We make case sealers and short conveyors, sold from a catalogue to small food and household-goods packers.
They now ask for a floor-standing robot palletizing cell that fills one pallet while the other is changed.

1. Stack cartons on two EUR pallets (1200 x 800 x 144 mm) standing on the floor. Carton bases run from 300 x 200 to 400 x 300 mm, heights from 200 mm, weight up to 10.5 kg. We want full layers from the first, up to 1700 mm including the pallet.
2. At least six cartons a minute, taken from a conveyor at the rear.
3. No more than 800 mm between the pallets. The operator must be able to set each pallet at least 100 mm further out, in steps of 25 mm or less.
4. Pallets arrive by truck, often askew. The end stops must take a 2000 N blow.
5. Hold 15 kg of 1200 x 800 mm interlayer sheets within the robot's reach, and take a 100 N push at the top of the holder.
6. People walk nearby without a fence. The arm stops on contact, and an emergency stop must not drop the carton.
7. The arm is to be our own, sealed to IP54, with a tool face to ISO 9409-1-50-4-M6. Use is indoors and dry.
8. 230 V single phase, 1500 W at most.
9. It is delivered whole on a hand pallet truck: forks 160 wide, 540 over both, 85 mm high when lowered. At most 450 kg. It may be anchored for running.
10. With pallets on both sides, the controller must be serviced from the front.
11. 200 cells a year, at a middle price. We are a sheet-steel and machining shop with two fitters for this line, and can pay for no more than eight moulds or casting patterns.

The designer's answer:

## What the pallets ask of the arm

The arm stands between the pallets, its base axis 873 mm from the front of the platform. A pallet at its closest setting lies between 346 and 1146 mm from the centreline. Over its outer rear corner, the middle of a 400 x 300 carton is 1051 mm from the base axis (√(946² + 457²)); a 300 x 200 carton is at 1118.

The links are 613 and 578 mm. With the gripper level, the wrist adds 118 mm outward, the gripper's axis stands 162 mm to the side of the base axis, and the cup lips hang 225 mm below wrist 1.

## A fixed pedestal or a lift

| Choice | Taken | Alternative | Why it loses |
|---|---|---|---|
| Height | fixed, shoulder at 1387 mm | lift column | a seventh driven axis, at a middle price |
| | | fixed, 100 mm lower | with the 613 mm upper arm, can't lift the last carton over its neighbours, and misses the top layer's outer corners with the guides fully out (1135 mm against 1151); with the longer one it isn't needed |
| Joints | three sizes | large module at the elbow | 2.5 kg more bought parts there, so 15 N m more at a shoulder with 33 in hand |
| | | small module at the elbow | 56 N m peak against 137 |
| Controller | drawer to the front | fixed behind side panels | a full pallet blocks them |

To lift a 200 mm carton over a 1700 mm stack, the lips go to 1900 and wrist 1 to 2125, which is 738 above the shoulder. Reach is then √(1191² − 738²) + 118 = 1053, or 1065 with the side offset, against the 1051 needed. With the shoulder 100 mm lower it is 978. With the guides further out, or with taller or 300 x 200 cartons, each layer's outer corners must be filled first.

The price is paid at the floor. For a first layer 200 mm high, wrist 1 is 818 below the shoulder and the reach is 997. That misses the outer corner. A shoulder 100 mm lower would get there with 400 x 300 cartons and the guides in (1080), but loses the top layer's outer corners with the guides fully out. So before release the upper arm's tube must grow by 180 mm (the model still has the 613 mm upper arm): √(1371² − 818²) + 118 = 1218, or 1229 with the side offset, against the 1217 that a 300 x 200 carton needs with the guides fully out. Full stretch would then load the shoulder with about 347 N m, so the controller must keep a carton within 1230 mm of the base axis, where I estimate 293.

The nearest 300 x 200 carton is 446 mm from the base axis, which puts wrist 1 √(446² − 162²) − 118 = 298 out from the shoulder. With the longer upper arm, the elbow must fold to 165° from straight to get there: √(793² + 578² − 2 x 793 x 578 x cos 15°) = 278. At today's 160° wrist 1 would stop at 319.

The longer arm's way past console, housing and interlayer tray has still to be worked out, with the range of each joint. With the forearm hanging, a turn of the base takes wrist and cups into the console's columns, and wrist 3 swings 898 mm out, past the tray's corner at 848. With the elbow folded further, the arm runs into the housing and itself.

## Joint torque

At full stretch the payload alone loads the shoulder with 12.5 x 9.81 x 1.31 = 161 N m, counting 2 kg for the gripper. With the arm's own weight I estimate 297, still to be tested.

| | Need, N m | Rated / peak | Motor peak x 101 | Brake x 101 |
|---|---|---|---|---|
| Shoulder (the base has the same module) | 297 | 178 / 330 | 1212 | 404 |
| Elbow | 137 (estimate) | 87 / 150 | 505 | 202 |
| Wrists | 14.5 from the payload, gripper level | 31 / 56 | 172 | 71 |

The reducers set the limits, not the motors. Full stretch lies above the rated torque, so the controller accelerates gently there and slows when a winding's thermistor asks for it. With the longer upper arm, a carton takes the shoulder above its rated torque over much of the pallet: about 193 N m over the middle of the first layer. At 120°/s a large motor turns at 2020 rpm.

Each joint is a hollow module: strain wave set, crossed roller bearing, frameless motor, spring-applied brake and two encoders. The base's bearing takes the 297 N m as a tilting moment over a 114 mm pitch circle, about 2.6 kN a side. The 110 x 3 upper tube sees 297 000 / 26 260 = 11 MPa.

## Gripping small cartons

Sixteen 30 mm cups sit four on the centre and three on each of four hand-set arms. On a 300 x 200 carton, with the arms along its length, the four end cups hang over the edge. Their flow valves shut. At 0.6 bar the other twelve hold 12 x 42 = 509 N against 103 N of weight. The gripper's 24 V stays on in an emergency stop, so the pump keeps the carton held.

## A platform that trucks can hit and lift

Two 40 x 100 box beams and a centre channel leave fork tunnels 228 wide and 100 high. Forks entering from the front have 17 mm outside and 15 above. The boom's clevis narrows the left tunnel at the rear, so the truck comes in from the front.

Each pallet guide slides 110 mm in steps of 22. Two pins set it and keep it parallel; a deck strip clamps it with four screws. A 28° flare leads askew pallets in. Gussets and a 12 mm brace take a blow on the stop into the last two cross bars. I estimate 200 MPa there against the steel's 235.

The controller rides on a drawer with 680 mm of travel, which brings its whole body in front of the console. The interlayer holder stands on a boom with a castor and swings behind the platform when its pivot bolt is slackened.

## Pieces and how they are made

Eight tools allow four casting patterns (three shells and the elbow) and three lid moulds. Everything else is made without a mould or pattern.

| Family | Material | Process | What it asks of the shape |
|---|---|---|---|
| Frame, guides, pedestal, holder | S235 | saw or laser, bend, weld | bars drilled in one jig after welding |
| Console, housing, drawer | DC01, mostly 2 mm | laser, bend; large corners rolled | no flange round a rolled corner |
| Pallet pads | acetal | milled | flat back, ramped ends |
| Joint shells, elbow | A356-T6 | sand cast, machined | draft, stock on the bores |
| Link tubes and fittings | 6061 | sawn; turned | bonded and pinned, so the axes stay parallel |
| Motor carriers, front flanges | 6061 | turned | bearing seats and registers bored together |
| Output flanges | 7075 | turned | spigot and registers on one axis |
| Rotor shafts | 42CrMo4 | turned, ground | flats drive generator and brake |
| Output tubes, pivot sleeves | stainless 304 | turned; tubes ground | smooth under seals |
| Lids | ABS | moulded | 1° draft |
| Gripper arms | PA12 | printed | curved air way inside |

Motors, reducers, bearings, brakes, encoders, controller, pendant, slides, pump, cups and sensors are bought.

## Leads through six joints

A 48 V pair and a bus lead pass through the hollow shafts; only the bus lead goes on through wrist 3. A grommet on the board and a clip on the output flange hold them at each joint, so no plug takes the twist. Base and wrist 3 have long slack coils. Shoulder and wrists 1 and 2 have room for half a coil only, so their full ±360° is for setting up, not for every cycle. The drawer's cables run in a chain with strain relief at both ends.

## Assembly and service

1. Weld and coat the frame, guides, pedestal, console and holder.
2. Fit sensors, guides, pads and deck, then pedestal, drawer, console and housing.
3. Build each joint on the bench. Join the arm from the foot outwards, plugging leads as each joint goes on; close the lids last.
4. Add gripper, covers, pendant and holder.
5. On site, anchor the cell through four plugged holes in the deck strips, with the guides at one of their two widest settings.

A joint's board is reached by three lid screws. The side panels hang in keyholes while their screws are out.

## Check against the brief

| Need | Verdict |
|---|---|
| First layer | **missed**: 300 x 200 x 200 cartons need 1118, reach is 997. Cartons of 400 x 300 get to the outer corner only from about 265 mm tall with the guides in, and from about 410 fully out. The longer upper arm gets all of them there |
| 1700 mm stack | met with the guides in (1192 against 1118), if each layer's outer corners are filled first. **Missed** fully out with 300 x 200 cartons (1217); the longer arm gets there too, as wrist 1 is only 538 above the shoulder |
| 10.5 kg | not shown: at rest, shoulder and elbow are under peak by estimate with the 613 mm upper arm (297 against 330 N m, 137 against 150), and with the longer one if the carton is kept within 1230 mm of the base axis. Starting and braking come on top and must be worked out; if they pass the peak, the arm must accelerate more gently or get larger reducers. Both are to be tested |
| Six a minute | the pick-up at the rear conveyor has still to be laid out, and the life of the shoulder's and elbow's reducers above their rated torque calculated from the cycle; then to be tested on the longer arm, with the motors' heating and the wear of both reducers |
| Pallet gap, adjustment | met: 2 x 346 = 692 mm against 800; 5 x 22 = 110 mm against 100, in steps of 22 against 25 |
| 2000 N on the stop | estimate leaves little margin; to be tested |
| Interlayers, 100 N push | estimate 120 MPa and 5 mm of give; this and the reach to the sheets are to be tested |
| Contact stop | sensed by motor currents and paired encoders; the speed that keeps a contact within the limits of ISO/TS 15066 must be found before release; to be tested on the longer arm |
| Carton held in an emergency stop | by the circuit, yes; to be tested on porous board |
| IP54 | gaskets and seal bands throughout; to be tested |
| Tool face | met: four M6 on a 50 mm circle, 63 boss, 31.5 recess |
| 1500 W | the controller is ordered for 1500 W; its outputs of 48 V x 25 A and 24 V x 3 A total 1272 W, so it must be 85 % efficient at full load; to be tested |
| Pallet truck, 450 kg | forks fit from the front, and the mass is about 390 kg; balance on the forks, with the boom's castor off the floor, to be tested |
| Controller from the front | met: its back is 680 mm behind the console's face, and the drawer travels 680 |
| Tooling | met: 4 + 3 = seven, against eight |
| Middle price, 200 a year | not costed; before release the parts must be priced, and the hours per cell set against what two fitters can give |

design.py (build123d, millimetres) builds the pieces and their assembly, and ends with product, the parts list, where each made piece names the folder of its shop programs. Part 1 of 5:

FILE: design.py
"""Two-pallet palletizing cell: a steel platform with console and pedestal, a six-axis cobot and a vacuum gripper."""

from collections import defaultdict
from dataclasses import dataclass
from functools import cache
from math import acos, atan2, copysign, cos, degrees, radians, sin, sqrt, tan

from build123d import *


# ---------------------------------------------------------------- threads
PITCH = {3: 0.5, 4: 0.7, 5: 0.8, 6: 1, 8: 1.25, 10: 1.5, 12: 1.75}
CLEAR = {3: 3.4, 4: 4.5, 5: 5.5, 6: 6.6, 8: 9, 10: 11, 12: 13.5}
HEAD = {3: 5.5, 4: 7, 5: 8.5, 6: 10, 8: 13, 10: 16, 12: 18}  # ISO 4762
SUNK = {d: round(2.24 * d, 2) for d in PITCH}  # ISO 10642
DOME = {3: 5.7, 4: 7.6, 5: 9.5, 6: 10.5}  # ISO 7380
KEY = {3: 2.5, 4: 3, 5: 4, 6: 5, 8: 6, 10: 8, 12: 10}
NUT = {5: (8, 4.7), 10: (16, 8.4)}  # across flats, height of the thread
CLINCH_HOLE, STUD_HOLE = 5.4, 5  # for self-clinching M4 nuts and M5 studs
TOOTHED = {5: 0.6, 6: 0.7}  # thickness of toothed washers
CLIP_TAB, CLIP_LINING, CLIP_ASIDE = 1.5, 2, 12  # P-clips; the cable lies so far beside the screw

# ---------------------------------------------------------------- base
BASE_HALF, BASE_LENGTH, END_T = 327, 1582, 4
BEAM_W, BEAM_H, BEAM_WALL = 40, 100, 4
CHANNEL_HALF, CHANNEL_T = 59, 4
BAR_W, BAR_H = 40, 20
GUIDE_T, SPINE_T, DECK_T, STRIP_T = 4, 5, 5, 6  # spine and spacers hold the deck clear of the guides, and the strips clamp them
BAR_TOP = BEAM_H + BAR_H
GUIDE_TOP, SPINE_TOP = BAR_TOP + GUIDE_T, BAR_TOP + SPINE_T
DECK_TOP = SPINE_TOP + DECK_T
STATIONS, REAR_STATION = (322, 540, 1014, 1240), BASE_LENGTH - BAR_W / 2  # cross bars, deck screws and guide slots
DECK_SCREW_X, CORNER_SCREW = (195, 275), (313, 18)
SPACER_D, SLOT_PLAY, SLOT_FREE = 10, 0.3, 2  # a guide runs on its rear spacer; the other slots stand clear of theirs
STRIP_X, STRIP_Y = 212, 338
SEAT_HALF, SEAT_Y = 175, (745, STATIONS[2] - BAR_W / 2)
ANCHOR_Y, ANCHOR_ACCESS, SENSOR_LEAD_Y = 400, 30, 120  # from the beam's middle; the access takes a 19 mm socket
SENSOR_Y, SENSOR_Z = 40, 22  # behind the beam's middle, where it faces the middle block of an EN 13698-1 pallet
LEAD_HOLE = (0, 640)  # sensor leads come up here
EARTH_STUDS, DECK_CLIPS = ((110, 1520), (100, 1060)), {"mains": (53, 1400), "network": (8, 1400)}
PLUG_Z, PLUG_HOLE = 60, 50
GUIDE_X, GUIDE_INNER, GUIDE_GAP = 336, 70, 3  # at the least width
SPINE_HALF = GUIDE_INNER  # stops the guides
GUIDE_STEP, GUIDE_SETTINGS = 22, 6
GUIDE_OUT, GUIDE_TRAVEL = 4 * GUIDE_STEP, (GUIDE_SETTINGS - 1) * GUIDE_STEP
INDEX_PINS, INDEX_HOLE = ((275, 352), (300, 1534)), 6.2  # two pins set a guide, and keep it parallel
GUIDE_WALL_END, SLOT_END = 1362, 315
FLARE_Y, FLARE_ANGLE, FLARE_LENGTH, FLARE_TOP = -10, 28, 92, 80
STOP_Y, STOP_X, WING_X = 1490, (334, 432), 446
STOP_GUSSETS, GUSSET_TAB, STOP_PAD_Z = (383, 411), (16, 42), 50  # the gussets' tabs show on top of the wing
GUIDE_CORNER = 8  # on the stop and the flare
BRACE_T, BRACE_X, BRACE_CLEAR = 12, (235, 285), 4  # the brace under a guide: its leg, and its room to the cross bars
PAD_L, PAD_H, PAD_T, PAD_SCREWS, PAD_Y, PAD_Z = 80, 72, 10, 30, (338, 1136), 42
PAD_RAMP, PAD_TOE = 28, 0.2  # a pallet's square corner rides up the pads' ends

# ---------------------------------------------------------------- console and rear housing
SHEET, BEND = 2, 2
CONSOLE_HALF, CONSOLE_DEPTH, CORNER = 308, 265, 50
JAMB_X, DOOR_DEPTH, REBATE = 179, 18, 14
SEAM_Z, BRIDGE_Z, REAR_WALL_Z, CONSOLE_TOP = 1172, 1196, 1351, 1402
HEAD_X, SLOPE, SLOPE_Z = 196, 40, 1226
SLOPE_Y = (CONSOLE_TOP - SHEET - SLOPE_Z) / tan(radians(SLOPE))
PANEL_X = (HEAD_X + CONSOLE_HALF) / 2
BUTTON_AT, PLUG_AT, BUTTON_HOLE = 188, 82, 22.3  # along the slope
PANEL_SCREWS = ((0, 20), (-38, 240), (38, 240))
HEAD_SCREW_Y, HEAD_SCREW_Z, LAP_SCREW = (18, 200), 1214, (126, 1182)
FOOT_T, FOOT_SCREWS = 4, ((255, 70), (255, 195))
LIGHT_Z, LIGHT_L, LIGHT_W, LAMP_SCREW_Y = 775, 430, 24, 68
LIGHT_ANGLE, DIFFUSER_T, TAPE_T = 33, 6, 0.5  # round the corner from the front
LAMP_FIXINGS, LAMP_BACK = (-160, 160), 29  # from the middle of the corner
DOOR_HALF, DOOR_Z, DOOR_T = 175, (136, 1192), 1.5
HINGE_Z, HINGE_H, HINGE_AXIS, HINGE_SCREW = (252, 660, 1068), 46, (-177, -8), (14, 12)
LOCK_X, LOCK_Z, LOCK_D = 123, (252, 1068), 22
PULL_AT, GRIP_AT, GRIP_CUT = (137, 658), (925, 641), (88, 30)
CRADLE_X, HOOK_X, CRADLE_W, CRADLE_Y, CRADLE_ANGLE, HOOK_AT = 94, 119, 36, 53, 42, 34
CRADLE_SCREW_Y, CRADLE_TOP, CRADLE_SCREW_Z = (14, 36), 1368, 1328
CRADLE_HOLES, HOOK_LENGTH = range(30, 231, 25), 215
PENDANT = (320, 262, 44)
PENDANT_STUD, PENDANT_STUD_Y = (10, 4), 190  # two studs on its back stand in the hooks
PENDANT_LEAD = (-165, 36)
PLATE_Z, PLATE_SIZE, PLATE_STAND = 990, (270, 320), 16  # component plate
PLATE_SCREWS = [(x, z) for x in (-148, 148) for z in (-130, 130)]
DISTRIBUTOR_AT, DISTRIBUTOR_SCREWS, RAIL_Z, RAIL_SCREWS = (0, 70), 130, -70, 220
HOUSING_HALF, HOUSING_END, HOUSING_TOP, HOUSING_FLANGE = 177, 1583, 760, 30
SIDE_PANEL_Y, SIDE_PANEL_Z = (326, 1520), (142, 750)
SIDE_SCREWS = [(y, z) for y in (374, 1468) for z in (154, 731)]
PANEL_STUDS, PANEL_STUD, PANEL_LIFT = [(y, 731) for y in (520, 1320)], 9, 8  # a panel hangs in keyholes while its screws are out
HOUSING_SCREWS = [(160, y) for y in (400, 680, 1120, 1440)] + [(80, 1566)]
COVER_SEAM = 785
COVER_SCREWS = ([(160, 325), (160, 762)], [(160, 842), (160, 1480), (70, 1566)])
HATCH, HATCH_Y, BRIDGE_HATCH_Y = (148, 62), 1013, 88
COVER_PLUG, COVER_PLUG_Y, HEAD_PLUG_Y = 25, 1526, 238
FLANGE_CLIPS = [(165, 360), (165, 640)]  # studs under the top flanges
PORT_X, PORT_Z = 65, (260, 650)  # connector plates in the end wall
DRAWER_HALF, DRAWER_Y, DRAWER_Z, DRAWER_TRAVEL = 150, (30, 735), (140, 232), 680
SLIDE_L, SLIDE_H, SLIDE_T, SLIDE_Y, SLIDE_Z = 900, 45, 12.7, 45, 182
SLIDE_SCREWS, BRACKET_L, BRACKET_T, BRACKET_SCREW_X = (40, 340, 640), 680, 3, 112
CONTROLLER, CONTROLLER_Y, CONTROLLER_FEET = (240, 460, 390), 450, 70
CONTROLLER_PLUGS, CONTROLLER_PLUG_Z = {"network": -44, "pendant": -22, "arm": 0, "signals": 22, "mains": 44}, 70  # on its back
CORDS = {"mains": 9, "signals": 9, "arm": 12, "pendant": 7, "network": 7}
CHAIN_W, CHAIN_H, CHAIN_WALL, CHAIN_R = 116, 23, 3, 38  # cable chain under the drawer
CHAIN_BEND, CHAIN_FIXED, CHAIN_END = 330, (360, 400), 690  # y of its bend, its fixed link and its moving end
CHAIN_SCREWS = ((78, 380), (78, 700))  # in the deck, and through the drawer
CONTROLLER_SCREWS = [(x, y) for x in (-80, 80) for y in (-175, 175)]

# ---------------------------------------------------------------- pedestal and interlayer holder
ARM_Y, PEDESTAL_HALF, PEDESTAL_T, PEDESTAL_BEVEL, PEDESTAL_TOP = 873, 84, 5, 13, 1192
PEDESTAL_FOOT, PEDESTAL_BOLTS = (280, 240, 20), (115, 98)
PEDESTAL_HOLES = (46, (1055, 1135))
ENTRY_Z, ENTRY_HOLE, PEDESTAL_BORE = 620, 40, 90  # the arm cable's plug passes these
HAND_HOLE, HAND_COVER, PEDESTAL_EARTH_Z = (76, 120), (116, 150), 240  # in the rear face
COVER_TAB_AT, COVER_TAB = 100, (24, 28, 4)  # the top covers are screwed to four tabs round the pedestal
CLIP_Z, PEDESTAL_CLIPS = 700, {"network": -44, "pendant": -14, "signals": 14, "mains": 44}  # where the drawer's cables are held
ADAPTER, ADAPTER_T, ADAPTER_SCREWS = 230, 15, 46
ARM_Z = PEDESTAL_TOP + ADAPTER_T
HOLDER_AT, HOLDER_LEAN = (-940, 1690, 1000), 12
HOLDER_HALF, HOLDER_NECK, HOLDER_SHOULDER, HOLDER_HEIGHT = 408, 150, 425, 845
HOLDER_SLOT, HOLDER_PITCH, TRAY_DEPTH, TRAY_LIP = 20, 72, 160, 146
HOLDER_T, TUBE_WALL = 3, 3
TRAY_WINDOW = 44  # the tilt bracket is welded through it
RIB_DEEP, RIB_TOP, RIB_FOOT = (32, 8), 780, (22, 50)  # two ribs behind the back: depth at root and top, height, and their feet under the tray
POST, POST_Y, POST_TOP, TILT_Z, TILT_BOLTS = 60, 1622, 990, 968, (-14, 14)
BOOM_X, BOOM_Z, BOOM_PIVOT, CASTOR_X = (-1168, -265), (69, 119), -295, -1118
BOOM_HOLES, CHEEK_BOLTS = 180, (94, 146)
FORK_PLAY, SPACER_PLAY = 1, 0.5  # of the coated tubes in clevis and tilt bracket, and of the spacers in the tubes; the bolts draw it shut
BOOM_SWING = (-3.7, 180.4)  # from the clevis's back round to the rear end plate

# ---------------------------------------------------------------- arm
SHOULDER_HEIGHT, UPPER_ARM, FOREARM, ELBOW_DEPTH = 180, 613, 578, 69
POSE = (2, 23, -114, 1, 0, -2)  # joint angles from level and straight
UPPER_TUBE, FORE_TUBE = (110, 3), (85, 2.5)  # diameter, wall
BOND, BOND_GAP = 30, 0.4  # lap and play of the bonded tube ends
LINK_PIN, CLOCK_PIN, CLOCK_SLOT = 5, (4, 8), 6.5  # a pin through each bonded lap, and a dowel in each spigot with its slot, keep the axes parallel
ROOT_NECK, ROOT_COLLAR, TIP_NECK, ELBOW_LEG, ELBOW_LEG_D = 58, 14, 5, 110, 101
FOOT_D, FOOT_CIRCLE, FOOT_FLANGE = 198, 170, 13
FOOT_DOWELS, FOOT_SLOT = (45, 225), 10  # angles and depth
FOOT_FLOOR, FOOT_EARTH = (24, 30), (0, 38)  # it carries the base connector, and an earth screw
SEAM, BAND_T, FIT = 1, 1.5, 0.04  # running gap, seal band, play of spigots
LID_WALL, LID_EDGE, GASKET, GASKET_SET, SCREW_COVER = 2.5, 9, 3, 2, (8, 0.5)
LID_SPIGOT, LID_PLAY = (1.6, 4), 0.4  # thickness of the lid's inner wall, and how far it stands in the shell
BRAKE_SCREWS, BRAKE_RIM, LEAD_SLOT = (20, 140, 260), 1.5, (14, 6.5)
BRAKE_GAP, HUB_FLATS, DISC_PLAY = (2, 4.4), 2, 0.1  # between counter plate and armature; the disc slides on two flats
READER_H, READER_SKIRT, READER_PILOT, TAIL_W, RING_H = 9.5, 4.5, 1.5, 4, 3
READER, READER_PLAY = (12.5, 4, 8), 0.1  # the read head: from its screw to its nose and to its tail, and its width
AIR_GAP, SHIM_T = 0.5, 0.5  # between the read head and each ring; the shim under the motor's ring
RING_FLANGE, RING_HUB = 1.5, 2  # the output's ring: thickness of its flange, and wall of its hub
BOARD_POST, POST_STUD, BOARD_T = 6, 6, 1.6
BALL_W, SEAL_W, PILOT = 7, 4, 2.5
SEAL_CLEAR, ROTOR_SHIM = 1, 0.1  # between a shaft seal and the front bearing; the shim behind the rear bearing
SOCKET_PLAY, RETAINED, FLAT = 0.12, 0.03, 0.5  # play between links, play of seats with retaining compound, depth of the rotor shaft's flats
BAND_GRIP, BAND_LIP = 1.7, 0.25  # by which the seal bands are made under size, and their lips press
CORE_FILLET = 2
JOURNAL_OVER, CENTRED, PRESSED = 0.01, 0.02, 0.04  # the rotor bearings' press fit; play of the output flange's recess and of the tube's journals; press of the tube
SNUG, SPLINE_PLAY = 0.01, 0.01  # by which the ball bearings' seats and the registers that centre a reducer are tight; play of the circular spline's spigot
CAM_PRESS = 0.03  # of the wave generator on the rotor shaft, which carries its thrust
TUBE_GROUND, TUBE_LEAD = 0.06, 2  # an output tube is ground under size for its seal, and tapers to enter it
STATOR_PIN, STATOR_NOTCH = (3, 5), (3.1, 2.3)
LEAD_BEND, BOARD_FLAT, GROMMET_LIP = 3.1, 1, (0.8, 1.5)  # a lead's bend, in diameters; the flats in a board's bore, and the lips of its grommet
LEAD_CLIP = (1, 2, 6)  # wall, tab and width of the P-clips on the output flanges
TOOL_BODY, TOOL_FACE, TOOL_FLOOR = 38, 44, 12
TOOL_BOSS, TOOL_RECESS, TOOL_CIRCLE = 63, 31.5, 50  # ISO 9409-1-50-4-M6
TOOL_SOCKET_Z, TOOL_MODULE = -22, (42, 8)  # the M8 tool socket, at the back of the flange
TOOL_PORT_Z = -26  # a screw on the front of the flange shuts the port by which the arm is tested for leaks


@dataclass(frozen=True)
class JointSize:
    """One of the three joint modules. z runs from the output seam to the lid, x along the branch."""

    name: str
    barrel: float
    wall: float  # of the branch
    centre: float  # z of the branch
    socket_depth: float
    rim: float  # z of the slanted rim on the axis
    slant: float
    lid: float
    blend: float  # between barrel and branch
    band_screw: tuple  # thread, length
    screws: int  # in each ring
    # everything from here on is inside
    bolt: int
    bolt_lengths: tuple  # reducer, output
    plate: float
    spline: tuple  # outside, bore, width, screw circle
    roller: tuple  # crossed roller: outside, pitch diameter, width, screw circle
    flanges: tuple  # flexspline, front flange, carrier flange, bulkhead
    stator: tuple  # outside, bore, length
    shrink: float  # of the carrier on the stator
    rotor_seat: float
    ball: tuple  # rotor bearing: bore, outside
    shaft: tuple  # bore, end seats
    tube: tuple  # outside, journals, bore
    tail: float  # outside of the tube's tail bearing
    brake: tuple  # outside, length, length of its screws
    post_circle: float
    posts: tuple  # angles
    leads: tuple  # of the motor: radius, angle, diameter
    board: float
    tube_seal: tuple  # outside, width
    shim: tuple  # DIN 988: bore, outside
    reader: float  # angle of the read head

    branch = property(lambda j: j.barrel - 2)
    reach = property(lambda j: j.barrel / 2 + 1 + j.socket_depth)
    socket = property(lambda j: j.branch - 12)
    z_roller = property(lambda j: j.plate + j.spline[2])
    z_shaft = property(lambda j: j.plate + j.tube_seal[1] + 1.5)
    z_hat = property(lambda j: j.z_roller + j.roller[2])
    z_front = property(lambda j: j.z_hat + j.flanges[0])
    z_carrier = property(lambda j: j.z_front + j.flanges[1])
    z_seal = property(lambda j: j.z_carrier + PILOT - BALL_W - SEAL_CLEAR - SEAL_W)
    z_bulkhead = property(lambda j: j.z_carrier + j.flanges[2])
    z_stator = property(lambda j: j.z_carrier + 4)
    z_floor = property(lambda j: j.z_stator + j.stator[2] + 2)
    z_brake = property(lambda j: j.z_floor + BALL_W + 2)
    z_reader = property(lambda j: j.z_brake + j.brake[1])
    z_board = property(lambda j: j.z_reader + READER_H + BOARD_POST)
    z_well = property(lambda j: j.z_board + BOARD_T + BOARD_POST)
    carrier = property(lambda j: j.stator[0] + 6)
    end_seat = property(lambda j: j.shaft[1])
    room = property(lambda j: j.barrel - 10.5)
    lid_seat = property(lambda j: j.barrel - 8)
    z_lid_seat = property(lambda j: round(j.rim - j.barrel / 2 * tan(radians(j.slant)) - 6))
    z_tube_end = property(lambda j: j.z_reader + READER_H + AIR_GAP + RING_H)
    clip = property(lambda j: 270 + 180 / j.screws)  # angle of the lead clip, between two screws


LARGE = JointSize("Large", 152, 5, 84, 14, 150, 14, 16, 8, (5, 12), 12, 5, (50, 35), 8, (110, 83, 14, 100), (142, 114, 24, 132), (4, 6, 6, 10),
                  (115, 75, 35), 0.1, 56, (30, 42), (24, 29), (22, 20, 18), 27, (94, 20, 35), 68, (105, 220, 340), (42, 280, 2.4), 100, (30, 4), (30, 42), 315)
MEDIUM = JointSize("Medium", 118, 4, 63, 12, 124, 12, 14, 4, (4, 10), 8, 4, (40, 25), 6, (85, 64, 10, 76), (110, 88, 20, 102), (3, 5, 4, 8),
                   (85, 54, 28), 0.08, 42, (30, 42), (24, 29), (22, 20, 18), 27, (80, 13, 25), 68, (105, 220, 340), (35, 280, 2.4), 100, (30, 4), (30, 42), 315)
SMALL = JointSize("Small", 90, 4, 61, 10, 108, 10, 14, 8, (3, 10), 8, 3, (35, 20), 4, (60, 44, 7, 54), (80, 63, 17, 74), (3, 4, 4, 7),
                  (60, 38, 24), 0.06, 28, (20, 32), (17, 19.4), (16, 15, 13), 21, (58, 13, 25), 50, (0, 105, 220), (24, 300, 1.8), 76, (24, 3), (20, 28), 240)


PLUGS = {"XT60": (7.2, 4.2, 12), "XT30": (-5, 2.6, 10), "MR30": (3.5, 2.6, 10), "GH6": (0, 2.1, 3), "GH4": (1.25, 4.3, 1), "SH8": (0, 4.3, 1)}  # pitch from plus to minus, height and depth of the contacts


def sockets(j):
    """Keyed sockets, all on top of the drive board: the kind, the middle of its mouth, and the angle that it faces. Brake's and encoders' stand upright."""
    def inward(radius, angle):
        return (radius * cos(radians(angle)), radius * sin(radians(angle))), angle - 180

    if j is SMALL:
        return {"branch power": ("XT30", (17, 15.5), 345), "branch bus": ("GH6", (23.5, -12), 15), "motor": ("MR30", (3, -22), 330), "tube power": ("XT30", *inward(20.5, 155)),
                "tube bus": ("GH6", *inward(14, 114)), "brake": ("GH4", (13, -13), 120), "encoders": ("SH8", (-4.5, -30.5), 330)}
    return {"branch power": ("XT60", (15, 24), 0), "branch bus": ("GH6", (37, 0), 0), "motor": ("MR30", (-6.5, -36), 315), "tube power": ("XT60", *inward(28, 180)),
            "tube bus": ("GH6", *inward(14.5, 245)), "brake": ("GH4", (23, -37), 330), "encoders": ("SH8", (5, -32.5), 120), "wrist power": ("XT30", *inward(32, 130))}


# ---------------------------------------------------------------- gripper; z from the tool flange's face
COUPLING_D, COUPLING_Z, COUPLING_SCREW_Z = 71, (5, -5, -14), -10
HUB_BOTTOM, LOBE_AT, LOBE_R, WAIST_R = -62, 72, 21, 32
HUB_RECESS, HUB_ROOF, HUB_BORE = -16, -24, 74  # the floor under the coupling, and the pump's room
CAN_D, CUP_TOP = 78, -91
CAN_BORE, CAN_SPIGOT, CAN_RING, CAN_SCREW = 66, 11.5, 8.5, (3.5, 1.2)  # heights of its spigot, its O-ring and its set screws, and the depth of their dimples
CUP_D, CUP_H, CENTRE_CUPS, ARM_CUPS, ARM_ROOT = 30, 29, 17, (33, 70, 107), 16
VENT_ANGLE = 112.5  # pump exhaust
CUP_NECK, BARB = (5.6, 4), (6, 9.5, 2.6)  # bore and length of a cup's neck; the nipple's shank, and its barb's diameter and length
ROOF_PORTS = ((0, 0), (0, -26.5))  # pump exhaust, release valve
HUB_FLAT, HUB_SOCKET_Z = 49.5, -42  # the gripper's M8 socket, in the hub's rear flank
PIVOT, THRUST, SPRING_H, SEAL_RING = (8.5, 12), (25, 1), (1, 1.6), (14, 1)  # sleeve: bore, outside; washer; disc spring, fitted and free; copper ring
PIVOT_L, VALVE_H = ARM_ROOT + THRUST[1] + SPRING_H[0], 8
ARM_SWING = (-43, 169.5)  # from its neighbour round to the can
PUMP_HEAD, PUMP_MOTOR = (58, 40, 38), (40, 20)
PUMP_SCREWS, PUMP_FACE, PUMP_GASKET = ((-14, 0), (14, 0)), (19, 11), (1, 0.8)  # the gasket free and fitted


# ================================================================ sketch and hole helpers
def outline(*points):
    """A face from corners (x, y) or (x, y, radius)."""
    corners, runs = [Vector(p[0], p[1]) for p in points], []
    for k, (p, here) in enumerate(zip(points, corners)):
        if len(p) < 3 or not p[2]:
            runs.append((here, None, here))
            continue
        back, on = (corners[k - 1] - here).normalized(), (corners[(k + 1) % len(points)] - here).normalized()
        half = acos(back.dot(on)) / 2
        crown = here + (back + on).normalized() * p[2] * (1 / sin(half) - 1)
        runs.append((here + back * p[2] / tan(half), crown, here + on * p[2] / tan(half)))
    edges = []
    for (start, crown, end), (following, _, _) in zip(runs, runs[1:] + runs[:1]):
        if crown is not None:
            edges.append(Edge.make_three_point_arc(start, crown, end))
        if (following - end).length > 1e-6:
            edges.append(Edge.make_line(end, following))
    face = Face(Wire(edges))
    return face if face.normal_at().Z > 0 else -face


def rect(x0, x1, y0, y1, r=0):
    return outline((x0, y0, r), (x1, y0, r), (x1, y1, r), (x0, y1, r))


def disc(d, at=(0, 0)):
    return Face(Wire.make_circle(d / 2, Plane((*at, 0))))


def slot(a, b, width):
    """A slot between the centres a and b."""
    along = (Vector(b) - Vector(a)).normalized() * width / 2
    across = Vector(-along.Y, along.X)
    ends = (Vector(a) - along - across, Vector(b) + along - across, Vector(b) + along + across, Vector(a) - along + across)
    return outline(*[(p.X, p.Y, width / 2) for p in ends])


def mirrored(*half):
    """The corners of an outline that is symmetric about x = 0, from those of its right half."""
    return [*half, *[(-p[0], *p[1:]) for p in reversed(half)]]


def folded(t, r, *points):
    """The section of a bent sheet that lies to the left of the line through points; a third number is that bend's own inside radius."""
    line = [Vector(p[0], p[1]) for p in points]
    ways = [(b - a).normalized() for a, b in zip(line, line[1:])]
    lefts = [Vector(-w.Y, w.X) for w in ways]
    near, far = [points[0]], [tuple(line[0] + lefts[0] * t)[:2]]
    for k in range(1, len(points) - 1):
        inside, to_left = (*points[k], r)[2], ways[k - 1].cross(ways[k]).Z > 0
        mitre = line[k] + (lefts[k - 1] + lefts[k]) * t / (1 + lefts[k - 1].dot(lefts[k]))
        near.append((*points[k][:2], inside + t * to_left))
        far.append((mitre.X, mitre.Y, inside + t * (not to_left)))
    return outline(*near, points[-1], tuple(line[-1] + lefts[-1] * t)[:2], *reversed(far))


def polar(d, angles):
    """Points on a circle, at the angles given, or so many evenly spaced astride the x axis."""
    angles = [(k + 0.5) * 360 / angles for k in range(angles)] if isinstance(angles, int) else angles
    return [(d / 2 * cos(radians(a)), d / 2 * sin(radians(a))) for a in angles]


def both(spots):
    """The spots and their mirror images about x = 0."""
    return [(side * x, y) for x, y in spots for side in (1, -1)]


ALONG = {"x": Plane.YZ, "y": Plane.XZ, "z": Plane.XY}


def pad(axis, start, end, *faces, mode=Mode.ADD):
    """Extrudes sketches along an axis. They are drawn in (y, z) for x, in (x, z) for y and in (x, y) for z."""
    way = Vector(*[float(axis == a) for a in "xyz"])
    extrude([Pos(way * start) * (ALONG[axis] * face) for face in faces], end - start, dir=way, mode=mode)


def pocket(axis, start, end, *faces):
    pad(axis, start, end, *faces, mode=Mode.SUBTRACT)


def spin(*points, at=Location(), mode=Mode.ADD):
    """Revolves the half section with corners (diameter, z) about z; a third number chamfers a corner, or rounds it if negative."""
    corners, cut = [Vector(p[0] / 2, p[1]) for p in points], []
    for k, (p, here) in enumerate(zip(points, corners)):
        size = (*p, 0)[2]
        if size > 0:
            cut += [tuple(here + (corners[n % len(points)] - here).normalized() * size)[:2] for n in (k - 1, k + 1)]
        else:
            cut.append((here.X, here.Y, -size))
    revolve(at * (Plane.XZ * outline(*cut)), Axis.Z.located(at), mode=mode)


def sleeve(bore, outside, z0, z1, lead=0):
    spin((bore, z0, lead * bool(bore)), (outside, z0, lead), (outside, z1, lead), (bore, z1, lead * bool(bore)))


def holes(frames, d, depth, sink=0, bore=None, pilot=None):
    """Holes down the z of each frame. sink: the countersink's diameter; bore: a counterbore and pilot: a tap drill, each as (diameter, depth)."""
    mouth = [(sink + 2, 1), (d, (d - sink) / 2)] if sink else [(bore[0], 0), (bore[0], -bore[1]), (d, -bore[1])] if bore else [(d, 0)]
    end = [(pilot[0], -depth), (pilot[0], -pilot[1]), (0, -pilot[1] - 0.3 * pilot[0])] if pilot else [(0, -depth)]
    section = outline(*[(across / 2, z) for across, z in [(0, mouth[0][1]), *mouth, (d, -depth), *end]])
    drill = Solid.revolve(Plane.XZ * section, 360, Axis.Z)
    add([frame * drill for frame in frames], mode=Mode.SUBTRACT)


def blind_holes(frames, d, depth):
    drill = Solid.revolve(Plane.XZ * outline((0, 0), (d / 2, 0), (d / 2, -depth), (0, -depth - 0.3 * d)), 360, Axis.Z)
    add([frame * drill for frame in frames], mode=Mode.SUBTRACT)


def on(face, level, spots):
    """Frames at spots on the face that looks along "+z", "-y" and so on, with their z out of it."""
    axis = face[1]
    out = Vector(*[float(axis == a) for a in "xyz"])
    return [Plane(out * level + ALONG[axis].from_local_coords(spot), x_dir=ALONG[axis].x_dir, z_dir=out * int(face[0] + "1")).location for spot in spots]


def round_about(d, z, count, at=Location(), first=0.5):
    """Frames round a cylinder, with their z out of it."""
    return [at * Rot(0, 0, (k + first) * 360 / count) * Pos(d / 2, 0, z) * Rot(0, 90, 0) for k in range(count)]


def handed(side):
    """Turns the right-hand piece that is being built into the left-hand one."""
    if side < 0:
        mirror(about=Plane.YZ, mode=Mode.REPLACE)


def hexagon(across):
    return outline(*polar(across / cos(radians(30)), range(0, 360, 60)))


# ================================================================ standard parts
@cache
def make_screw(standard, d, length):
    with BuildPart() as screw:
        tip = [(0, -length), (d, -length, min(0.12 * d, 0.6))]
        if standard == "ISO4762":
            top = d
            spin(*tip, (d, 0), (HEAD[d], 0), (HEAD[d], top, d / 10), (0, top))
        elif standard == "ISO7380":
            top = 0.55 * d
            spin(*tip, (d, 0), (DOME[d], 0), (DOME[d], 0.08 * d), (0.9 * DOME[d], 0.22 * d), (0.8 * d, top), (0, top))
        elif standard == "ISO4026":
            top = 0
            spin(*tip, (d, 0), (0, 0))
        else:
            top = 0
            spin(*tip, (d, (d - SUNK[d]) / 2), (SUNK[d], 0), (0, 0))
        pocket("z", top - 0.4 * d, top, hexagon(KEY[d] if standard == "ISO4762" else 0.6 * d))
    return screw.part


@cache
def make_nut(d, across=None, height=None):
    with BuildPart() as nut:
        pad("z", 0, height or NUT[d][1], hexagon(across or NUT[d][0]) - disc(d))
    return nut.part


@cache
def make_lock_nut():
    """ISO 7040 M10."""
    across, high = NUT[10]
    with BuildPart() as nut:
        pad("z", 0, high, hexagon(across) - disc(10))
        spin((10, high), (15, high), (15, high + 3, -1), (10, high + 3))
    return nut.part


@cache
def make_clinch_nut():
    with BuildPart() as nut:
        spin((4, -0.9), (CLINCH_HOLE, -0.9), (CLINCH_HOLE, 0), (7.9, 0), (7.9, 2), (4, 2))
    return nut.part


@cache
def make_clip(d):
    """Rubber-lined P-clip, about its screw; the cable runs along y."""
    eye = (CLIP_ASIDE, CLIP_LINING + d / 2)
    with BuildPart() as clip:
        pad("y", -6, 6, disc(d + 2 * CLIP_LINING, eye) - disc(d, eye))
        pad("z", 0, CLIP_TAB, rect(-6, CLIP_ASIDE, -6, 6) - disc(5.3))
    return clip.part


@cache
def make_ring(bore, outside, height, lead=0):
    with BuildPart() as ring:
        sleeve(bore, outside, 0, height, lead)
    return ring.part


@cache
def make_o_ring(bore, cord):
    with BuildPart() as ring:
        Torus((bore + cord) / 2, cord / 2)
    return ring.part


@cache
def make_insert(d, length):
    with BuildPart() as insert:
        sleeve(d, d + 1, -length, 0)
    return insert.part


# ================================================================ arm: shells, lids and links
def socket_frame(j):
    """Where the spigot of the next joint or fitting stands in a shell, z out of the branch."""
    return Plane((j.reach + SEAM, 0, j.centre), x_dir=(0, 0, 1), z_dir=(1, 0, 0)).location


def rim_frame(j, lift=0):
    return Pos(0, 0, j.rim) * Rot(0, -j.slant, 0) * Pos(0, 0, lift)


def band_screws(j, at=Location()):
    """The radial screws of a socket, their heads 0.2 under the floor of the band's step."""
    return round_about(j.branch - 2 * BAND_T - 0.4, -SEAM - j.socket_depth / 2, j.screws, at)


def clock_slot(j):
    return rect(j.socket / 2 - 4, j.branch / 2 + 3, -(CLOCK_PIN[0] + FIT) / 2, (CLOCK_PIN[0] + FIT) / 2)


def clock_pin(j, at=Location()):
    """The outer end of a spigot's dowel, which stands 3 proud."""
    return round_about(j.socket + 6, -SEAM - CLOCK_PIN[0], 1, at, first=0)[0]


def link_pin(d, z, hidden, at=Location()):
    """The outer end of the pin in a bonded lap, on the side that looks away."""
    return round_about(d, z, 1, at, first=hidden / 360)[0]


def cut_socket(j, at=Location()):
    """The bore for a spigot, the slot for its dowel, the step for the seal band and the radial screw holes."""
    face, floor, step, d = -SEAM, -SEAM - j.socket_depth, j.branch - 2 * BAND_T, j.band_screw[0]
    spin((0, floor), (j.socket, floor), (j.socket, face - 0.5), (j.socket + 1, face), (step, face), (step, floor),
         (j.branch + 36, floor), (j.branch + 36, 5), (0, 5), at=at, mode=Mode.SUBTRACT)
    holes(band_screws(j, at), CLEAR[d], 6, sink=SUNK[d])
    extrude(at * clock_slot(j), -SEAM - CLOCK_SLOT, mode=Mode.SUBTRACT)


def tap_spigot(j):
    holes(round_about(j.socket + 1, -SEAM - j.socket_depth / 2, j.screws), j.band_screw[0], 9)
    holes([clock_pin(j)], CLOCK_PIN[0] - 0.02, 11)


def slab(frame, z0, z1):
    return frame * Solid.make_box(400, 400, z1 - z0, Plane((-200, -200, z0)))


@cache
def shell_skin(j):
    """The outside of a tee shell, longer than the piece at its three ends."""
    with BuildPart() as skin:
        pad("z", -10, j.rim + 40, disc(j.barrel))
        extrude(Plane((0, 0, j.centre), x_dir=(0, 0, 1), z_dir=(1, 0, 0)) * disc(j.branch), j.reach + 10)
        fillet(skin.edges().filter_by(GeomType.BSPLINE), j.blend)
    return skin.part


@cache
def shell_room(j):
    """The cored room of a tee shell: barrel and branch, parted by the bulkhead, with stock on the bores."""
    front, back, inside = j.z_bulkhead - 1.7, j.z_bulkhead + j.flanges[3], j.branch - 2 * j.wall
    lean, floor = j.barrel * tan(radians(1.5)), -SEAM - j.socket_depth
    bulkhead = (-j.barrel, j.reach - j.socket_depth - 1, outline((0, front), (j.barrel, front - lean), (j.barrel, back + lean), (0, back), (-j.barrel, back + lean), (-j.barrel, front - lean)))
    with BuildPart() as branch:
        spin((0, -j.reach), (inside - 1, -j.reach), (inside - 1, floor - 6), (j.socket - 6, floor - 3), (j.socket - 6, 40), (0, 40), at=socket_frame(j))
        pocket("x", *bulkhead)
    halves = []
    for d, start, end, level, draft in ((j.roller[0] - 3, -40, front + 10, front, -lean), (j.room, j.rim + 60, back - 10, back, lean)):
        with BuildPart() as half:
            pad("z", *sorted((start, end)), disc(d))
            pocket("x", -j.barrel, j.barrel, outline((-j.barrel, level - draft), (j.barrel, level + draft), (j.barrel, end), (-j.barrel, end)))
            fillet(half.edges().filter_by(GeomType.ELLIPSE), CORE_FILLET)
            split(bisect_by=Plane.XZ, keep=Keep.BOTTOM)
        halves.append(half.part)
    with BuildPart() as room:
        add(halves)
        mirror(about=Plane.XZ)
        add(branch.part)
        pad("z", front - 6, back + 6, disc(j.carrier - 2))
    return room.part


@cache
def make_shell(j):
    with BuildPart() as shell:
        add(shell_skin(j))
        add([slab(Location(), -20, 0), slab(rim_frame(j), 0, 80)], mode=Mode.SUBTRACT)
        add(shell_room(j), mode=Mode.SUBTRACT)
        # seat of the motor cartridge
        bore = j.roller[0] - SNUG
        spin((0, -1), (bore + 3, -1), (bore, 0.5), (bore, j.z_bulkhead), (j.carrier + 1, j.z_bulkhead), (j.carrier + 1, j.z_bulkhead + j.flanges[3] + 3),
             (0, j.z_bulkhead + j.flanges[3] + 3), mode=Mode.SUBTRACT)
        holes(on("-z", j.z_bulkhead, polar(j.roller[3], j.screws)), j.bolt, j.flanges[3] + 3)
        pocket("z", j.z_lid_seat, j.rim + 40, disc(j.lid_seat))  # seat of the lid
        cut_socket(j, socket_frame(j))
        add(Pos(j.reach, 0, 0) * Solid.make_box(20, 400, 400, Plane((0, -200, -100))), mode=Mode.SUBTRACT)
    return shell.part


def rim_oval(j, less=0):
    """The barrel's section in the plane of its rim."""
    r = j.barrel / 2 - less
    return Face(Wire([Edge.make_ellipse(r / cos(radians(j.slant)), r)]))


def lid_dome(j, less):
    """The lid's outside, or with less = wall its inside, with 1 degree of draft along the joint's axis."""
    r, high = j.barrel / 2 - less, j.lid - less
    with BuildPart() as dome:
        add(Solid.make_cone(r + 1, r - 1, 2 / tan(radians(1)), Plane.XY.offset(j.rim - 1 / tan(radians(1)))).rotate(Axis.Z, 90))
        add(slab(rim_frame(j), high, 90), mode=Mode.SUBTRACT)
        fillet(dome.edges().filter_by(GeomType.ELLIPSE), LID_EDGE - less)
        add(slab(rim_frame(j), -90, GASKET_SET - bool(less)), mode=Mode.SUBTRACT)
    return dome.part


@cache
def lid_room(j):
    """The lid's inside, less three bosses with rounded roots."""
    dome = lid_dome(j, LID_WALL)
    with BuildPart() as room:
        add(dome)
        add(lid_bosses(j), mode=Mode.SUBTRACT)
        top = room.faces().filter_by(GeomType.PLANE).sort_by(Axis.Z.located(rim_frame(j)))[-1]
        fillet([edge for wire in top.inner_wires() for edge in wire.edges()], 1)
    return room.part


def lid_bosses(j):
    return [Solid.make_cone(4.7, 5.5, 35, Plane((x, y, j.z_well))) - slab(rim_frame(j), j.lid - 1, 90) for x, y in polar(j.post_circle, j.posts)]


@cache
def lid_spigot(j):
    """The inner wall that stands in the shell and takes knocks on the lid, with 1 degree of draft on both faces."""
    r, lean, half = (j.lid_seat - LID_PLAY) / 2, tan(radians(1)), 40
    shift = r * tan(radians(j.slant)) * lean  # keeps the play even along the slanted rim
    inside = lid_dome(j, 1)
    with BuildPart() as wall:
        add(Solid.make_cone(r - half * lean, r + half * lean, 2 * half, Plane((-shift, 0, j.rim - half), x_dir=(0, -1, 0), z_dir=(0, 0, 1))))
        add(slab(rim_frame(j), -90, -LID_SPIGOT[1]), mode=Mode.SUBTRACT)
        chamfer(wall.edges().filter_by(GeomType.ELLIPSE), 0.5)
        r -= LID_SPIGOT[0]
        add(Solid.make_cone(r + half * lean, r - half * lean, 2 * half, Plane((shift, 0, j.rim - half), x_dir=(0, -1, 0), z_dir=(0, 0, 1))), mode=Mode.SUBTRACT)
        add(slab(rim_frame(j), GASKET_SET, 90) - inside, mode=Mode.SUBTRACT)
    return wall.part


def lid_wells(j):
    """The screw wells, each with a recess for its cover."""
    wells = []
    for x, y in polar(j.post_circle, j.posts):
        top = j.rim + x * tan(radians(j.slant)) + j.lid / cos(radians(j.slant))
        with BuildPart() as well:
            spin((0, j.z_well - 1), (3.4, j.z_well - 1), (3.4, j.z_well + 2), (6, j.z_well + 2), (6.7, top + 3), (0, top + 3), at=Pos(x, y))
            add(Solid.make_cylinder(SCREW_COVER[0] / 2 + 0.15, 6, Plane((x, y, top - 3))) - slab(rim_frame(j), -90, j.lid - SCREW_COVER[1]))
        wells.append(well.part)
    return wells


@cache
def make_lid(j):
    dome, room, bosses, spigot, wells = lid_dome(j, 0), lid_room(j), lid_bosses(j), lid_spigot(j), lid_wells(j)
    with BuildPart() as lid:
        add(dome)
        add(room, mode=Mode.SUBTRACT)
        add([*bosses, spigot])
        add(wells, mode=Mode.SUBTRACT)
    return lid.part


@cache
def make_gasket(j):
    with BuildPart() as gasket:
        extrude(rim_oval(j, 0.3) - rim_oval(j, (j.barrel - j.lid_seat) / 2 - 0.2), GASKET)
    return gasket.part


@cache
def make_band(j):
    """Flat seal band that is stretched over a socket's screws, with its lip across the seam."""
    with BuildPart() as band:
        sleeve(j.branch - 2 * BAND_T - BAND_GRIP, j.branch, -SEAM - j.socket_depth, -0.2)
        sleeve(j.branch - 2.4, j.branch - 1.2, -0.2, BAND_LIP)
    return band.part


def foot_slot():
    return Rot(0, 0, FOOT_DOWELS[1]) * slot((FOOT_CIRCLE / 2 - 2.5, 0), (FOOT_CIRCLE / 2 + 2.5, 0), 8.04)


@cache
def foot_blank():
    j, (under, over) = LARGE, FOOT_FLOOR
    top = SHOULDER_HEIGHT - j.centre
    floor, step = top - SEAM - j.socket_depth, j.branch - 2 * BAND_T
    with BuildPart() as blank:
        spin((0, under), (120, under), (120, 0, 1), (FOOT_D, 0, 1), (FOOT_D, FOOT_FLANGE + 3, -8), (j.branch, 42, -30), (j.branch, floor), (step, floor), (step, top - SEAM),
             (j.socket, top - SEAM, 0.5), (j.socket, floor), (j.socket - 6, floor), (j.socket - 6, over), (0, over))
    return blank.part


@cache
def make_foot():
    j, (under, over) = LARGE, FOOT_FLOOR
    with BuildPart() as foot:
        add(foot_blank())
        cut_socket(j, Pos(0, 0, SHOULDER_HEIGHT - j.centre))
        holes([Pos(0, 0, over)], 25, over - under)  # M25 x 1.5 for the base connector
        holes([Pos(*FOOT_EARTH, over)], 5, over - under)
        holes(on("+z", 50, polar(FOOT_CIRCLE, range(0, 360, 90))), CLEAR[8], 50, bore=(15, 50 - FOOT_FLANGE))
        # a hole for one dowel and a slot for the other
        holes(on("-z", 0, polar(FOOT_CIRCLE, FOOT_DOWELS[:1])), 8, FOOT_SLOT, pilot=(7.8, FOOT_SLOT + 0.4))
        pocket("z", 0, FOOT_SLOT, foot_slot())
    return foot.part


@cache
def make_fitting(j, tube, neck, hidden=180):
    """Joins a tube to a shell: spigot, neck and bonded lap."""
    floor, spigot, lap = -SEAM - j.socket_depth, j.socket - SOCKET_PLAY, tube[0] - 2 * tube[1] - BOND_GAP
    bore, long = min(lap - 6, j.socket - 12), neck > 10
    flare = [(j.barrel, 0, 0.5), (j.barrel, ROOT_COLLAR, -1), (tube[0], ROOT_COLLAR + 22, -40)] if long else [(j.branch, 0, 0.5), (j.branch, 2), (tube[0], neck - 0.5)]
    inside = [(bore, ROOT_COLLAR + 22), (j.socket - 14, ROOT_COLLAR), (j.socket - 14, floor, 0.5)] if long else [(bore, floor, 0.5)]
    with BuildPart() as fitting:
        spin((spigot, floor, 0.8), (spigot, 0), *flare, (tube[0], neck), (lap, neck), (lap, neck + BOND, 1), (bore, neck + BOND, 0.5), *inside)
        tap_spigot(j)
        holes([link_pin(tube[0], neck + BOND / 2, hidden)], LINK_PIN - 0.02, 14)
    return fitting.part


UPPER_TUBE_LENGTH = UPPER_ARM - LARGE.reach - MEDIUM.reach - 2 * SEAM - ROOT_NECK - TIP_NECK
FORE_TUBE_LENGTH = FOREARM - SMALL.reach - SEAM - TIP_NECK - ELBOW_LEG + BOND


@cache
def make_tube(tube, length):
    with BuildPart() as piece:
        pad("z", 0, length, disc(tube[0]) - disc(tube[0] - 2 * tube[1]))
        holes([link_pin(tube[0] + 1, z, 180) for z in (BOND / 2, length - BOND / 2)], LINK_PIN - 0.02, 6)
    return piece.part


ELBOW_TURN = (MEDIUM.branch / 2 + 4, -SEAM - MEDIUM.socket_depth - 1)  # x and z about which the elbow's sections fan
LEG_FRAME = Plane((0, 0, -ELBOW_DEPTH), x_dir=(0, 0, 1), z_dir=(1, 0, 0)).location


@cache
def elbow_body(inside=False):
    """The elbow's outside or its cored room, longer than the piece at both ends."""
    j, (x, z) = MEDIUM, ELBOW_TURN
    leg = 2 * (z + ELBOW_DEPTH - 4)
    first, last = (j.socket - 6, FORE_TUBE[0] - 2 * FORE_TUBE[1]) if inside else (j.branch, leg)
    sections = []
    for k in range(9):
        turn, share = radians(k * 90 / 8), (1 - cos(radians(k * 180 / 8))) / 2
        swell, d = round(sin(2 * turn) ** 2, 3), first + (last - first) * share
        out = Vector(-cos(turn), 0, -sin(turn))
        centre = Vector(x, 0, z) + out * (x + (z + ELBOW_DEPTH - x) * share + swell * (7.5 if inside else 5))
        long, wide = d / 2 + swell * (8 if inside else 5), d / 2 + swell * (5 if inside else 0)
        oval = [Edge.make_ellipse(long, wide, start_angle=a, end_angle=a + 90) for a in range(0, 360, 90)]
        sections.append(Plane(centre, x_dir=out, z_dir=(sin(turn), 0, -cos(turn))) * Face(Wire(oval)))
    with BuildPart() as body:
        loft(sections)
        if inside:
            spin((0, z - 3), (first - 6, z - 3), (first - 2, z + 1), (first - 2, 40), (0, 40))
            spin((0, x), (last, x), (last - 2, x + 10), (last - 2, ELBOW_LEG + 50), (0, ELBOW_LEG + 50), at=LEG_FRAME)
        else:
            spin((0, z), (first, z), (first, 10), (0, 10))
            spin((0, x), (last, x), (ELBOW_LEG_D, ELBOW_LEG), (FORE_TUBE[0] + 4, ELBOW_LEG + 14), (0, ELBOW_LEG + 14), at=LEG_FRAME)
    return body.part


@cache
def make_elbow():
    with BuildPart() as elbow:
        add(elbow_body())
        add(elbow_body(True), mode=Mode.SUBTRACT)
        cut_socket(MEDIUM)
        add(slab(Location(), -SEAM, 20), mode=Mode.SUBTRACT)
        bore, end = FORE_TUBE[0] + BOND_GAP, ELBOW_LEG + 10
        spin((0, ELBOW_LEG - BOND), (bore, ELBOW_LEG - BOND), (bore, end - 0.5), (bore + 1, end), (120, end), (120, end + 9), (0, end + 9), at=LEG_FRAME, mode=Mode.SUBTRACT)
        holes([link_pin(ELBOW_LEG_D + 2, ELBOW_LEG - BOND / 2, 180, LEG_FRAME)], LINK_PIN - 0.02, 12)
    return elbow.part


def test_port():
    return on("-y", 0.7 - SMALL.barrel / 2, [(0, TOOL_PORT_Z)])


@cache
def make_tool_flange():
    j, floor = SMALL, TOOL_FLOOR - TOOL_FACE
    with BuildPart() as flange:
        spin((0, floor), (0, 6.2 - TOOL_FACE), (TOOL_RECESS, 6.2 - TOOL_FACE), (TOOL_RECESS, -TOOL_FACE, 0.5), (TOOL_BOSS - FIT, -TOOL_FACE, 0.5),
             (TOOL_BOSS - FIT, -TOOL_BODY), (j.barrel - 1, -TOOL_BODY, 1), (j.barrel - 1, -SEAM), (j.socket - 4, -SEAM), (j.socket - 4, floor))
        cut_socket(j)
        holes(on("-z", -TOOL_FACE, polar(TOOL_CIRCLE, 4)), 6, TOOL_FLOOR)
        holes(on("-z", -TOOL_FACE, polar(TOOL_CIRCLE, [0])), 6, 7, pilot=(5.8, 8))
        holes(on("+y", j.barrel / 2, [(0, TOOL_SOCKET_Z)]), 8, 12)  # M8 x 1
        holes(test_port(), 3, 10, sink=SUNK[3])
    return flange.part


# ================================================================ arm: inside the joints
@cache
def make_output_flange(j):
    floor, spigot, rim = -SEAM - j.socket_depth, j.socket - SOCKET_PLAY, j.plate + 1.5
    with BuildPart() as flange:
        spin((j.socket - 13, floor, 0.5), (spigot, floor, 0.8), (spigot, rim, 0.5), (j.spline[0] + CENTRED, rim, 0.4), (j.spline[0] + CENTRED, j.plate),
             (j.tube[1] - CENTRED - PRESSED, j.plate, 0.3), (j.tube[1] - CENTRED - PRESSED, -2, 0.3), (j.socket - 13, -2))
        holes(on("+z", j.plate, polar(j.spline[3], range(0, 360, 360 // j.screws))), CLEAR[j.bolt], j.plate + 2)
        holes(on("-z", -2, polar(j.spline[3], [j.clip])), 3, j.plate + 2)  # for the lead clip
        tap_spigot(j)
    return flange.part


@cache
def make_output_tube(j):
    """Carries the output encoder's ring. It is pressed into the output flange, and runs in the wave generator's seal and in the encoder housing's ball bearing."""
    outside, journal, bore, tail = j.tube[0] - TUBE_GROUND, j.tube[1] - CENTRED, j.tube[2], j.z_reader + READER_H - TAIL_W - 0.5
    with BuildPart() as tube:
        spin((bore, -0.5, 0.2), (journal, -0.5, 0.3), (journal, j.plate), (outside, j.plate), (outside, tail - TUBE_LEAD), (journal, tail), (journal, j.z_tube_end, 0.3), (bore, j.z_tube_end, 0.2))
    return tube.part

@cache
def make_front_flange(j):
    """Centred in the same bore of the shell as the crossed roller bearing. Its rim, its pilot and the bearing's seat are turned in one holding."""
    back, pilot, seat, seal = j.z_carrier + PILOT, j.stator[0] + FIT + SNUG, j.ball[1] - SNUG, j.z_seal
    with BuildPart() as flange:
        spin((j.ball[0] + 2, seal - 1.5), (j.ball[1] + 7, seal - 1.5, 1), (j.ball[1] + 7, j.z_front), (j.roller[0], j.z_front, 0.4), (j.roller[0], j.z_carrier, 0.4),
             (pilot, j.z_carrier), (pilot, back, 0.5), (seat, back, 0.5), (seat, back - BALL_W), (j.ball[0] + 8, back - BALL_W, 0.4), (j.ball[0] + 8, seal), (j.ball[0] + 2, seal))
        holes(on("-z", j.z_front, polar(j.roller[3], j.screws)), CLEAR[j.bolt], j.flanges[1])
    return flange.part


def lead_slot(j):
    (radius, angle, _), (long, wide) = j.leads, LEAD_SLOT
    return Rot(0, 0, angle) * slot((radius, (wide - long) / 2), (radius, (long - wide) / 2), wide)


def stator_pin(j):
    """The outer end of the pin that keys a stator; it lies flush in the carrier's wall."""
    return round_about(j.carrier - 0.2, j.z_stator + j.stator[2] / 2, 1)[0]


@cache
def make_carrier(j):
    """Shrunk onto the stator, and keyed to it by a pin. The front flange centres its mouth, which is bored with the rear bearing's seat; its rim pilots the brake."""
    mouth, bore, stop, rim = j.stator[0] + FIT, j.stator[0] - j.shrink, j.z_floor - 2, j.z_brake + BRAKE_RIM
    with BuildPart() as carrier:
        spin((mouth, j.z_carrier, 0.6), (j.roller[0] - 0.2, j.z_carrier, 0.4), (j.roller[0] - 0.2, j.z_bulkhead, 0.4), (j.carrier, j.z_bulkhead), (j.carrier, rim, 1),
             (j.brake[0] + FIT, rim, 0.4), (j.brake[0] + FIT, j.z_brake), (j.ball[1] - 4, j.z_brake, 0.3), (j.ball[1] - 4, j.z_floor + BALL_W),
             (j.ball[1] - SNUG, j.z_floor + BALL_W), (j.ball[1] - SNUG, j.z_floor, 0.5), (j.stator[0] - 3, j.z_floor), (j.stator[0] - 3, stop), (bore, stop),
             (bore, j.z_stator + 4), (mouth, j.z_stator + 3))
        holes(on("-z", j.z_carrier, polar(j.roller[3], j.screws)), CLEAR[j.bolt], j.flanges[2])
        holes(on("+z", j.z_brake, polar(j.post_circle, BRAKE_SCREWS)), 3, BALL_W + 2)
        holes([stator_pin(j) * Pos(0, 0, 0.1)], STATOR_PIN[0] - 0.02, 4)
        pocket("z", j.z_floor, j.z_brake, lead_slot(j))
    return carrier.part


@cache
def make_rotor_shim(j):
    """Lies on the floor of the rear bearing's seat, and bears on the outer ring alone."""
    return make_ring(j.ball[1] - 6, j.ball[1] - 0.2, ROTOR_SHIM)


@cache
def make_rotor_shaft(j):
    """Journals and seats are ground in one holding. The wave generator's seat is round behind its flat, so no grease gets past it."""
    journal, shoulder, seat, bore = j.ball[0] + JOURNAL_OVER, j.ball[0] + 3.5, j.end_seat - RETAINED, j.shaft[0]
    front, rear, stop = j.z_carrier + PILOT, j.z_floor - ROTOR_SHIM, j.z_floor - 5
    start, end, nose = j.z_shaft, j.z_reader + 4, j.end_seat + CAM_PRESS
    with BuildPart() as shaft:
        spin((bore, start, 0.2), (nose, start, 0.4), (nose, j.z_roller + 6), (journal, j.z_roller + 6, 0.15), (journal, front), (shoulder, front), (shoulder, j.z_stator + 1),
             (j.rotor_seat - FIT, j.z_stator + 1, 0.5), (j.rotor_seat - FIT, stop), (j.rotor_seat + 3, stop), (j.rotor_seat + 3, stop + 2, 0.3), (shoulder, stop + 2),
             (shoulder, rear), (journal, rear), (journal, j.z_brake, 0.15), (seat, j.z_brake), (seat, end, 0.4), (bore, end, 0.2))
        for z0, z1 in ((start, j.z_roller + 2), (j.z_brake, end)):  # flats that drive the wave generator and the brake's hub
            pocket("z", z0, z1, rect(-10, 10, j.end_seat / 2 - FLAT, j.end_seat))
    return shaft.part


def bore_flat(j):
    """The flat in the bore of a hub on the rotor shaft."""
    return disc(j.end_seat + 1) & rect(-10, 10, j.end_seat / 2 - FLAT + RETAINED, j.end_seat)


@cache
def make_stator(j):
    """Its laminations have a key notch behind one tooth."""
    (outside, bore, length), (wide, deep) = j.stator, STATOR_NOTCH
    with BuildPart() as stator:
        spin((bore + 3, 0, -1.5), (outside - 5, 0, -1.5), (outside - 5, 4), (outside, 4, 0.3), (outside, length), (bore + 3, length, -1.5), (bore + 3, length - 4), (bore, length - 4),
             (bore, 4), (bore + 3, 4))
        pocket("z", 0, length, rect(-outside, deep - outside / 2, -wide / 2, wide / 2))
    return stator.part


@cache
def make_circular_spline(j):
    """Its spigot centres it in the crossed roller bearing's inner ring."""
    spigot, end = j.spline[1] + 3 - SPLINE_PLAY, j.z_roller + PILOT
    with BuildPart() as spline:
        spin((j.spline[1], j.plate, 0.3), (j.spline[0], j.plate, 0.3), (j.spline[0], j.z_roller, 0.3), (spigot, j.z_roller), (spigot, end, 0.4), (j.spline[1] + 0.6, end),
             (j.spline[1] + 0.6, j.z_roller), (j.spline[1], j.z_roller))
        holes(on("-z", j.plate, polar(j.spline[3], range(0, 360, 360 // j.screws))), CLEAR[j.bolt], j.spline[2])
    return spline.part


@cache
def make_flexspline(j):
    cup, hub = j.spline[1] - 0.1, j.roller[1] + 2
    with BuildPart() as hat:
        spin((cup - 1.2, j.plate + 0.5), (cup, j.plate + 0.5), (cup, j.z_front - 1.2), (hub, j.z_front - 1.2), (hub, j.z_hat), (j.roller[0], j.z_hat), (j.roller[0], j.z_front),
             (hub, j.z_front), (hub, j.z_front - 0.6), (cup - 1.2, j.z_front - 0.6))
        holes(on("-z", j.z_hat, polar(j.roller[3], j.screws)), CLEAR[j.bolt], j.flanges[0])
    return hat.part


@cache
def make_wave_generator(j):
    """Its plug is ordered with an H6 bore that has a flat, and with a seat for the seal that keeps the grease out of the hollow shaft."""
    cam, seal, floor = j.spline[1] - 1.4, j.tube_seal[0], j.plate + 1 + j.tube_seal[1]
    with BuildPart() as generator:
        spin((seal, j.plate + 1, 0.3), (cam, j.plate + 1, 0.5), (cam, j.z_roller, 0.5), (j.end_seat + 9, j.z_roller), (j.end_seat + 9, j.z_roller + 6, 0.5), (j.end_seat, j.z_roller + 6),
             (j.end_seat, floor), (seal, floor))
        pad("z", floor, j.z_roller + 1.5, bore_flat(j))
    return generator.part


@cache
def make_roller_ring(j, outer):
    """A ring of the crossed roller bearing; the inner one is drawn with its rollers."""
    pitch, middle, vee = j.roller[1] + 0.06 * outer, j.z_roller + j.roller[2] / 2, j.bolt - 1
    race = [(pitch, middle - vee), (pitch + 2 * vee, middle), (pitch, middle + vee)]
    back, end = (j.roller[0], j.z_hat) if outer else (j.spline[1] + 3, j.z_hat - 1)
    with BuildPart() as ring:
        spin((back, j.z_roller, 0.3), (pitch, j.z_roller), *race, (pitch, end), (back, end, 0.3))
        if outer:
            holes(on("-z", j.z_roller, polar(j.roller[3], j.screws)), CLEAR[j.bolt], j.roller[2])
        else:
            holes(on("-z", j.z_roller, polar(j.spline[3], range(0, 360, 360 // j.screws))), j.bolt, j.roller[2] - 4)
    return ring.part


def lead_notch(j):
    radius, angle, _ = j.leads
    return Rot(0, 0, angle) * rect(radius - 3.5, radius + 11, -LEAD_SLOT[0] / 2 - 0.5, LEAD_SLOT[0] / 2 + 0.5, 3.5)


def brake_disc_d(j):
    return min(2 * j.leads[0] - 9, j.post_circle - 7)


def hub_section(j, play=0):
    across = j.end_seat + 6 + play
    return disc(across) & rect(HUB_FLATS / 2 - across / 2, across / 2 - HUB_FLATS / 2, -across, across)


@cache
def make_brake(j):
    """Magnet body, armature and counter plate of the spring-applied brake. The recess on top pilots the encoder housing."""
    outside, length, _ = j.brake
    with BuildPart() as brake:
        sleeve(j.end_seat + 7.5, outside, 0, length, 0.4)
        pocket("z", *BRAKE_GAP, disc(brake_disc_d(j) + 1))
        pocket("z", length - READER_PILOT - 0.3, length, disc(j.post_circle - 5))
        pocket("z", 0, length, lead_notch(j))
        holes(on("+z", length, polar(j.post_circle, BRAKE_SCREWS)), CLEAR[3], length)
    return brake.part


@cache
def make_brake_hub(j):
    """Keyed to the rotor shaft, between the rear bearing and the shim of the motor encoder's ring."""
    nose, top = j.z_floor + BALL_W - ROTOR_SHIM - j.z_brake, j.brake[1] + READER_SKIRT - AIR_GAP - RING_H - SHIM_T
    with BuildPart() as hub:
        pad("z", 0, top, hub_section(j))
        chamfer(hub.edges().group_by(Axis.Z)[-1], 0.5)
        pad("z", nose, 0, disc(j.ball[0] + 3.5) - disc(j.ball[0] + 0.1))
        pocket("z", 0, top, disc(j.end_seat) - bore_flat(j))
    return hub.part


@cache
def make_brake_disc(j):
    """Floats on the hub's flats, so that the armature presses it onto the counter plate and both faces grip."""
    with BuildPart() as rotor:
        pad("z", BRAKE_GAP[0] + DISC_PLAY, BRAKE_GAP[1] - DISC_PLAY, disc(brake_disc_d(j)) - hub_section(j, DISC_PLAY))
    return rotor.part


def reader_frame(j):
    """On the read head's screw, at its seat in the encoder housing, with x outward."""
    return Rot(0, 0, j.reader) * Pos(j.post_circle / 2, 0, READER_SKIRT)


def reader_slot(j):
    nose, tail, wide = READER
    return Rot(0, 0, j.reader) * slot((j.post_circle / 2 - nose + wide / 2, 0), (j.post_circle / 2 + tail + wide, 0), wide + READER_PLAY)


def housing_notch(j):
    """The way for the motor's leads; the large housing serves the medium joint too."""
    return lead_notch(j if j is SMALL else MEDIUM)


@cache
def make_encoder_housing(j):
    """Carries the read head, the output tube's tail bearing and the posts of the drive board."""
    outside, room, pilot, seat, roof = j.post_circle + 8, j.post_circle - 8, j.post_circle - 5 - FIT, READER_H - TAIL_W, READER_SKIRT + 0.2
    with BuildPart() as housing:
        spin((room, -READER_PILOT), (pilot, -READER_PILOT, 0.4), (pilot, 0), (outside, 0), (outside, READER_H, 0.4), (j.tail - SNUG, READER_H, 0.3), (j.tail - SNUG, seat),
             (j.tail - 2, seat), (j.tail - 2, roof), (room, roof))
        pocket("z", -READER_PILOT, READER_H, housing_notch(j))
        pocket("z", READER_SKIRT, READER_H, reader_slot(j))
        holes(on("+z", READER_H, polar(j.post_circle, BRAKE_SCREWS)), CLEAR[3], READER_H, bore=(6, 3))
        holes(on("+z", READER_H, polar(j.post_circle, (*j.posts, j.reader))), 3, READER_H)
    return housing.part


@cache
def make_reader():
    """One sensor looks down at the motor's ring, and one up at the output's."""
    (nose, tail, wide), high = READER, READER_H - READER_SKIRT
    with BuildPart() as reader:
        pad("z", 0, high, outline((-nose, -wide / 2, wide / 2), (tail, -wide / 2), (tail, wide / 2), (-nose, wide / 2, wide / 2)))
        holes([Pos(0, 0, high)], CLEAR[3], high, bore=(6, 3))
    return reader.part
